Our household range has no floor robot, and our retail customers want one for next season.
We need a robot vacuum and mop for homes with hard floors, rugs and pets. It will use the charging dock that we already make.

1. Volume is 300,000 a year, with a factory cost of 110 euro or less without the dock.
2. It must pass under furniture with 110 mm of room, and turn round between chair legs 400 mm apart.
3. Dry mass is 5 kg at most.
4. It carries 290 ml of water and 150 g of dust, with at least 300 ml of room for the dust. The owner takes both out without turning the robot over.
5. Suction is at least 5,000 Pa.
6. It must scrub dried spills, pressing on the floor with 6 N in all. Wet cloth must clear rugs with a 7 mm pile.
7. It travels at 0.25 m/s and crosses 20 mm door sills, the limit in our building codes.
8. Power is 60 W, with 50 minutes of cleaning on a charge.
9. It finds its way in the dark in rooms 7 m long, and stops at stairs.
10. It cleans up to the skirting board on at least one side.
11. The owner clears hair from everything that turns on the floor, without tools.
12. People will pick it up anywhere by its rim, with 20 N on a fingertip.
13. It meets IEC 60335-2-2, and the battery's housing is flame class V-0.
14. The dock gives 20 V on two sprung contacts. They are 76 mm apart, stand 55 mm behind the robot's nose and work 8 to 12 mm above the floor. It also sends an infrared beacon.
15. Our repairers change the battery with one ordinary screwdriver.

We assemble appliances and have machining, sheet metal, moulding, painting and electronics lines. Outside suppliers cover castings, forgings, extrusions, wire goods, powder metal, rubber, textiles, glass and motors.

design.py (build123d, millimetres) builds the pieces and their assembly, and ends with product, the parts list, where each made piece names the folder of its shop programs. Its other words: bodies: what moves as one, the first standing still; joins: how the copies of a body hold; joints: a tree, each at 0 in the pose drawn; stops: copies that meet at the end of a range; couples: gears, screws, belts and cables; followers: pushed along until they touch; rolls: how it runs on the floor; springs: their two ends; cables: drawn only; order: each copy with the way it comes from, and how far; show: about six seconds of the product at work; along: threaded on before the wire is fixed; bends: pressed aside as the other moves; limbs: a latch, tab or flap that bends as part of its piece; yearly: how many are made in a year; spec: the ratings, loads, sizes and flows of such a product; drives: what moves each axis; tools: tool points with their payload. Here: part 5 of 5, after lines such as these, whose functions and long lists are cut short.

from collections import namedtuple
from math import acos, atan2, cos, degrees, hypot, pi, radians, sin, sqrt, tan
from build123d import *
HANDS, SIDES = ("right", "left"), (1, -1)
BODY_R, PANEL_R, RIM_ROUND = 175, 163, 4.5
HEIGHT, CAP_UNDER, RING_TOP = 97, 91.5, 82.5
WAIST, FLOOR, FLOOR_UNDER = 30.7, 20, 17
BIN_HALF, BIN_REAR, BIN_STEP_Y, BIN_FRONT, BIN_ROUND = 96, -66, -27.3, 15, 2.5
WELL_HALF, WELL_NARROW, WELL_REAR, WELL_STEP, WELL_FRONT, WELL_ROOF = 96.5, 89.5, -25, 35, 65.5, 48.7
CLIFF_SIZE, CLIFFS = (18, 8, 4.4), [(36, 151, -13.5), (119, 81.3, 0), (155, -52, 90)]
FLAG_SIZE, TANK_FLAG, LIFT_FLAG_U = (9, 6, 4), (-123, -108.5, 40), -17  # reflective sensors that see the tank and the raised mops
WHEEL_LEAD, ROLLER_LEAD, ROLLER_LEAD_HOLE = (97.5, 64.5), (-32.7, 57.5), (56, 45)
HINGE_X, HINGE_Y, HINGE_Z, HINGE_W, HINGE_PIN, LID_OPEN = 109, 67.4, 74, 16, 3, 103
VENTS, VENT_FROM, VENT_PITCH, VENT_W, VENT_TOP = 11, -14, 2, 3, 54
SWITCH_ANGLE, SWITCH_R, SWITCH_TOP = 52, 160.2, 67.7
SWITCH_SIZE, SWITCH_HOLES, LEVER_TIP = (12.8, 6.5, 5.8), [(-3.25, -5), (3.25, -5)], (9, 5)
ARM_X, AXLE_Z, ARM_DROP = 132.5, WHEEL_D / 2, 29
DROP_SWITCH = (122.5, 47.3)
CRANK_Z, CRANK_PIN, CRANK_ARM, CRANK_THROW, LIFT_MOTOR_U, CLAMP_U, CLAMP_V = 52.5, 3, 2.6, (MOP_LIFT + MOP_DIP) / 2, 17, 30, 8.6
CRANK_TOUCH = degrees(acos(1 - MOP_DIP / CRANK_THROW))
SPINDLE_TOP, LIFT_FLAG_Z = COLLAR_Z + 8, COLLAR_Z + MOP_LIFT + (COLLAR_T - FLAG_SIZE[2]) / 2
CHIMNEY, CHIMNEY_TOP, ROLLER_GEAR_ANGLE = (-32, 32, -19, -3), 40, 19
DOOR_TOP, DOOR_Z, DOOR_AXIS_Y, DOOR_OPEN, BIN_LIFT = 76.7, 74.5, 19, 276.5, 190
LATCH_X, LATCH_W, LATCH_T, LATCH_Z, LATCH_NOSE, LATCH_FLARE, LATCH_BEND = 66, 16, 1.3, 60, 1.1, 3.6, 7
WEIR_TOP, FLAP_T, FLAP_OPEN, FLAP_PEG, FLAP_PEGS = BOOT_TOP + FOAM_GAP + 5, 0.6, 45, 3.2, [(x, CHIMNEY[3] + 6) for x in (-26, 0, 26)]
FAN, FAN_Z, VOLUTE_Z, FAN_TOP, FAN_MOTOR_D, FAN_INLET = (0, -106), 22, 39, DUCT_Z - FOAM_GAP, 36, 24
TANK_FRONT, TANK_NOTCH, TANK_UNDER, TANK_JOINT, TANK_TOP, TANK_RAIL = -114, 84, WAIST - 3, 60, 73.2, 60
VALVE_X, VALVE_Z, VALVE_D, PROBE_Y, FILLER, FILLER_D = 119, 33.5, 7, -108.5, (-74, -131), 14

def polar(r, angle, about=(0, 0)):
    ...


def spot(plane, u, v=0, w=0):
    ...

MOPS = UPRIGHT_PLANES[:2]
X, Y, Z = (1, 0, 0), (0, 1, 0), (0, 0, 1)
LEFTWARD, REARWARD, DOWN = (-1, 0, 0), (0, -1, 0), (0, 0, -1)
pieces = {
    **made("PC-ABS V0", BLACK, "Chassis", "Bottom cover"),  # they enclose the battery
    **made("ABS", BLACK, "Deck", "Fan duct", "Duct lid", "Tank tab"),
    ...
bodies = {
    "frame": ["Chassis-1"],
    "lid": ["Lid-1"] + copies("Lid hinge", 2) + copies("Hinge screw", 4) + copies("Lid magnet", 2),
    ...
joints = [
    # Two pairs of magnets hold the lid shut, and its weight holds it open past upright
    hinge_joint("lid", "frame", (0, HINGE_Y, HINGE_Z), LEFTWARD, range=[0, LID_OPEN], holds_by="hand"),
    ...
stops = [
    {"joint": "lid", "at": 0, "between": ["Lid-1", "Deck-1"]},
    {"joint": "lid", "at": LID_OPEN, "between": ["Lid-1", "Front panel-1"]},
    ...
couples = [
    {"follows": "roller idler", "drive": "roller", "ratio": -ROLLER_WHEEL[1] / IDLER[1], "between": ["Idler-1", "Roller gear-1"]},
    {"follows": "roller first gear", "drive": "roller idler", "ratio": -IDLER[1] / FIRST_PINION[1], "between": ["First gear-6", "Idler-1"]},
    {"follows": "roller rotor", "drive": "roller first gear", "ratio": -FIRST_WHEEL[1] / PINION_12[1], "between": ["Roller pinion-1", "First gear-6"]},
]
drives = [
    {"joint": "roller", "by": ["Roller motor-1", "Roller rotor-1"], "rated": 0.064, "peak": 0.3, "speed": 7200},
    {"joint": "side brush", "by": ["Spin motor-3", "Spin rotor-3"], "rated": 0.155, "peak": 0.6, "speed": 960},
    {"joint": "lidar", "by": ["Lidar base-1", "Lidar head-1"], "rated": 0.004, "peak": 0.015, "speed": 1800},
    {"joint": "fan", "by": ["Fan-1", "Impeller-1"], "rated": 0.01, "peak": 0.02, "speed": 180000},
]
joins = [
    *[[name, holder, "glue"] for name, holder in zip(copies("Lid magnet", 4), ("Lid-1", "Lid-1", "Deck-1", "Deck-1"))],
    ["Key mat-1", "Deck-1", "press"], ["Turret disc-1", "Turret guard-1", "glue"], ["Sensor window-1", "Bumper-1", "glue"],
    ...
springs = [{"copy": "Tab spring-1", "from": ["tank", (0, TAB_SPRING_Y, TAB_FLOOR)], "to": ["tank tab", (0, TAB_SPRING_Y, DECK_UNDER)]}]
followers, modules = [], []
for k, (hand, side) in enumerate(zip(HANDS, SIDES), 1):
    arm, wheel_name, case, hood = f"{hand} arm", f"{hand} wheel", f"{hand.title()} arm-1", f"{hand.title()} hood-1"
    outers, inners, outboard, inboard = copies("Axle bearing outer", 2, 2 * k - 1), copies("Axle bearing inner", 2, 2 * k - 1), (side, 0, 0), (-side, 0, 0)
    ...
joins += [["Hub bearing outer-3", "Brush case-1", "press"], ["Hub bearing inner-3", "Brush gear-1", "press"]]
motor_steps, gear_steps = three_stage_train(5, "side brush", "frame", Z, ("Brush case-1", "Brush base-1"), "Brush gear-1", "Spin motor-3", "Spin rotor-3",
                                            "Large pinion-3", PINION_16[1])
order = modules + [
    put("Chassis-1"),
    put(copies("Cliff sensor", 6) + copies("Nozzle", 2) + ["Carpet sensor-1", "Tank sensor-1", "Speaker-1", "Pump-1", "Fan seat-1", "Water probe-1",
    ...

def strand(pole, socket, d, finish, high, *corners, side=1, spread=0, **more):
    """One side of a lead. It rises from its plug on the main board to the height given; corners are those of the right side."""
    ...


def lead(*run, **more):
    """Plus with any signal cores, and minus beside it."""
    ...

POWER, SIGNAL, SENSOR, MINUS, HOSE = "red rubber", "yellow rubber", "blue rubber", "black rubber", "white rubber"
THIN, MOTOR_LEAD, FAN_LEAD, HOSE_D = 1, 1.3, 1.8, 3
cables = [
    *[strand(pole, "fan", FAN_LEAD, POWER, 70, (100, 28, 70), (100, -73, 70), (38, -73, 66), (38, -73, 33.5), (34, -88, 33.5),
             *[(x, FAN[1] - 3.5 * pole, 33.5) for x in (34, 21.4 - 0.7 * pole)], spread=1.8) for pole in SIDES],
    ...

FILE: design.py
for hand, side in zip(HANDS, SIDES):
    cables += [
        *lead(f"{hand} wheel", MOTOR_LEAD, POWER, 67.5, (*WHEEL_LEAD, 67.5), (*WHEEL_LEAD, AXLE_Z + 3.5), side=side, ends_on=f"{hand} arm"),
        *lead(f"{hand} mop", MOTOR_LEAD, POWER, 68.5, (103.3, 24, 68.5), (103.3, -59, 69.5), (130.2, -69, 71), (130.2, -79.6, 71), side=side),
        *lead(f"{hand} lift", THIN, SIGNAL, 66.5, (100, 26, 66), (100, -62, 66), (106.8, -85.6, 66), (106.8, -85.6, CRANK_Z + 3.5), side=side),
        *lead(f"{hand} lift", THIN, SENSOR, 65, (94, 40, 64), (103.3, 24, 62.3), (103.3, -60, 62.3), (92, -104, 68), (48, -104, 68),
              *[(*spot(MOPS[0], LIFT_FLAG_U - 1)[:2], z) for z in (68, LIFT_FLAG_Z + FLAG_SIZE[2])], side=side),
        *[strand(pole, f"{hand} drop switch", THIN, SIGNAL, 66.5, (93, 71, 65), (93, 50, 63.4), (113, 33, 63.4),
                 *[(DROP_SWITCH[0] - 5 * pole, y, 63.4) for y in (33, 39)], side=side) for pole in SIDES],
        *[strand(pole, f"{hand} bumper switch", THIN, SIGNAL, 66,
                 (*polar(LEVER_TIP[0] + 5 * pole, SWITCH_ANGLE + 90, polar(SWITCH_R - 8.3, SWITCH_ANGLE)), SWITCH_TOP - SWITCH_SIZE[2] / 2), side=side)
                 for pole in SIDES],
        *lead(f"{hand} rear cliff", THIN, SENSOR, 66.5, (92, 52, 66), (103.3, 26, 64.5), (103.3, -46, 65), (CLIFFS[2][0], -46, 65),
              (CLIFFS[2][0], -46, FLOOR + CLIFF_SIZE[2]), side=side),
        *lead(f"{hand} side cliff", THIN, SENSOR, 66.5, (113, CLIFFS[1][1], 66.5), (113, CLIFFS[1][1], FLOOR + CLIFF_SIZE[2]), side=side),
        *lead(f"{hand} front cliff", THIN, SENSOR, 66.5, *[(CLIFFS[0][0] - 2.5, CLIFFS[0][1] + 1, z) for z in (66.5, FLOOR + CLIFF_SIZE[2])], side=side),
    ]

product = {
    "name": "Robot vacuum and mop",
    "yearly": 300000,
    "pieces": pieces,
    "bodies": bodies,
    "joins": joins,
    "joints": joints,
    "stops": stops,
    "couples": couples,
    "followers": followers,
    "springs": springs,
    "limbs": [{"name": f"{hand} bin latch", "of": "Bin door-1", "at": [x, BIN_REAR - 0.3, DOOR_Z - 0.5], "axis": LEFTWARD, "range": [0, LATCH_BEND],
               "box": [[x - LATCH_W / 2 - 1, BIN_REAR - 5, LATCH_Z - 6], [x + LATCH_W / 2 + 1, BIN_REAR + 1, DOOR_Z - 0.5]]}
              for hand, x in zip(HANDS, (LATCH_X, -LATCH_X))]
    + [{"name": "inlet flap", "of": "Inlet flap-1", "at": [0, CHIMNEY[3] + 2, WEIR_TOP + FLAP_T], "axis": LEFTWARD, "range": [0, FLAP_OPEN],
        "box": [[CHIMNEY[0] - 3, CHIMNEY[2] - 3, WEIR_TOP - 1], [CHIMNEY[1] + 3, CHIMNEY[3] + 2, WEIR_TOP + 2]]}],
    "bends": [["Bumper spring-1", "Bumper-1"], ["Switch lever-1", "Right arm-1"], ["Switch lever-2", "Left arm-1"], ["Switch lever-3", "Bumper-1"],
              ["Switch lever-4", "Bumper-1"], ["Suction boot-1", "Cradle-1"]],
    "drives": drives,
    "rolls": {"along": Y, "wheels": [["right wheel", "Tyre-1"], ["left wheel", "Tyre-2"], ["caster wheel", "Caster wheel-1"]]},
    "tools": [{"on": "Bin-1", "at": (0, BIN_STEP_Y, WELL_ROOF), "payload_kg": 0.15}, {"on": "Tank-1", "at": (0, -140, WELL_ROOF), "payload_kg": 0.29}],
    "cables": cables,
    "order": order,
    "show": [
        {"move": {"roll": 250, "lidar": 1440, "fan": 3600, "roller": -1800, "side brush": 720, "right mop": 720, "left mop": -720}, "seconds": 2.5,
         "steady": True},
        {"move": {"right lift crank": 180 - CRANK_TOUCH, "left lift crank": 180 - CRANK_TOUCH, "lidar": 1980}, "seconds": 1},
        {"move": {"roll": 0, "lidar": 2880, "fan": 7200, "roller": -2880, "side brush": 1080}, "seconds": 1.5, "steady": True},
        {"move": {"lid": LID_OPEN}, "seconds": 1},
        {"move": {"bin": 50}, "seconds": 0.8},
    ],
    "spec": {
        "size": [2 * BODY_R, 2 * BODY_R, HEIGHT], "grams": 4400, "volts": 14.4, "watts": 60,
        "flows": [{"of": "air", "in": (0, CHIMNEY[2] + 4, WAIST), "out": (*polar(BODY_R - 1.2, 180 - VENT_FROM + 5 * VENT_PITCH), VOLUTE_Z + 8),
                   "open": {"inlet flap": FLAP_OPEN}},
                  {"of": "water", "in": (VALVE_X - 6, TANK_FRONT - 8, VALVE_Z), "out": (VALVE_X, PROBE_Y, VALVE_Z + 7), "bore": 1.5}],
    },
}
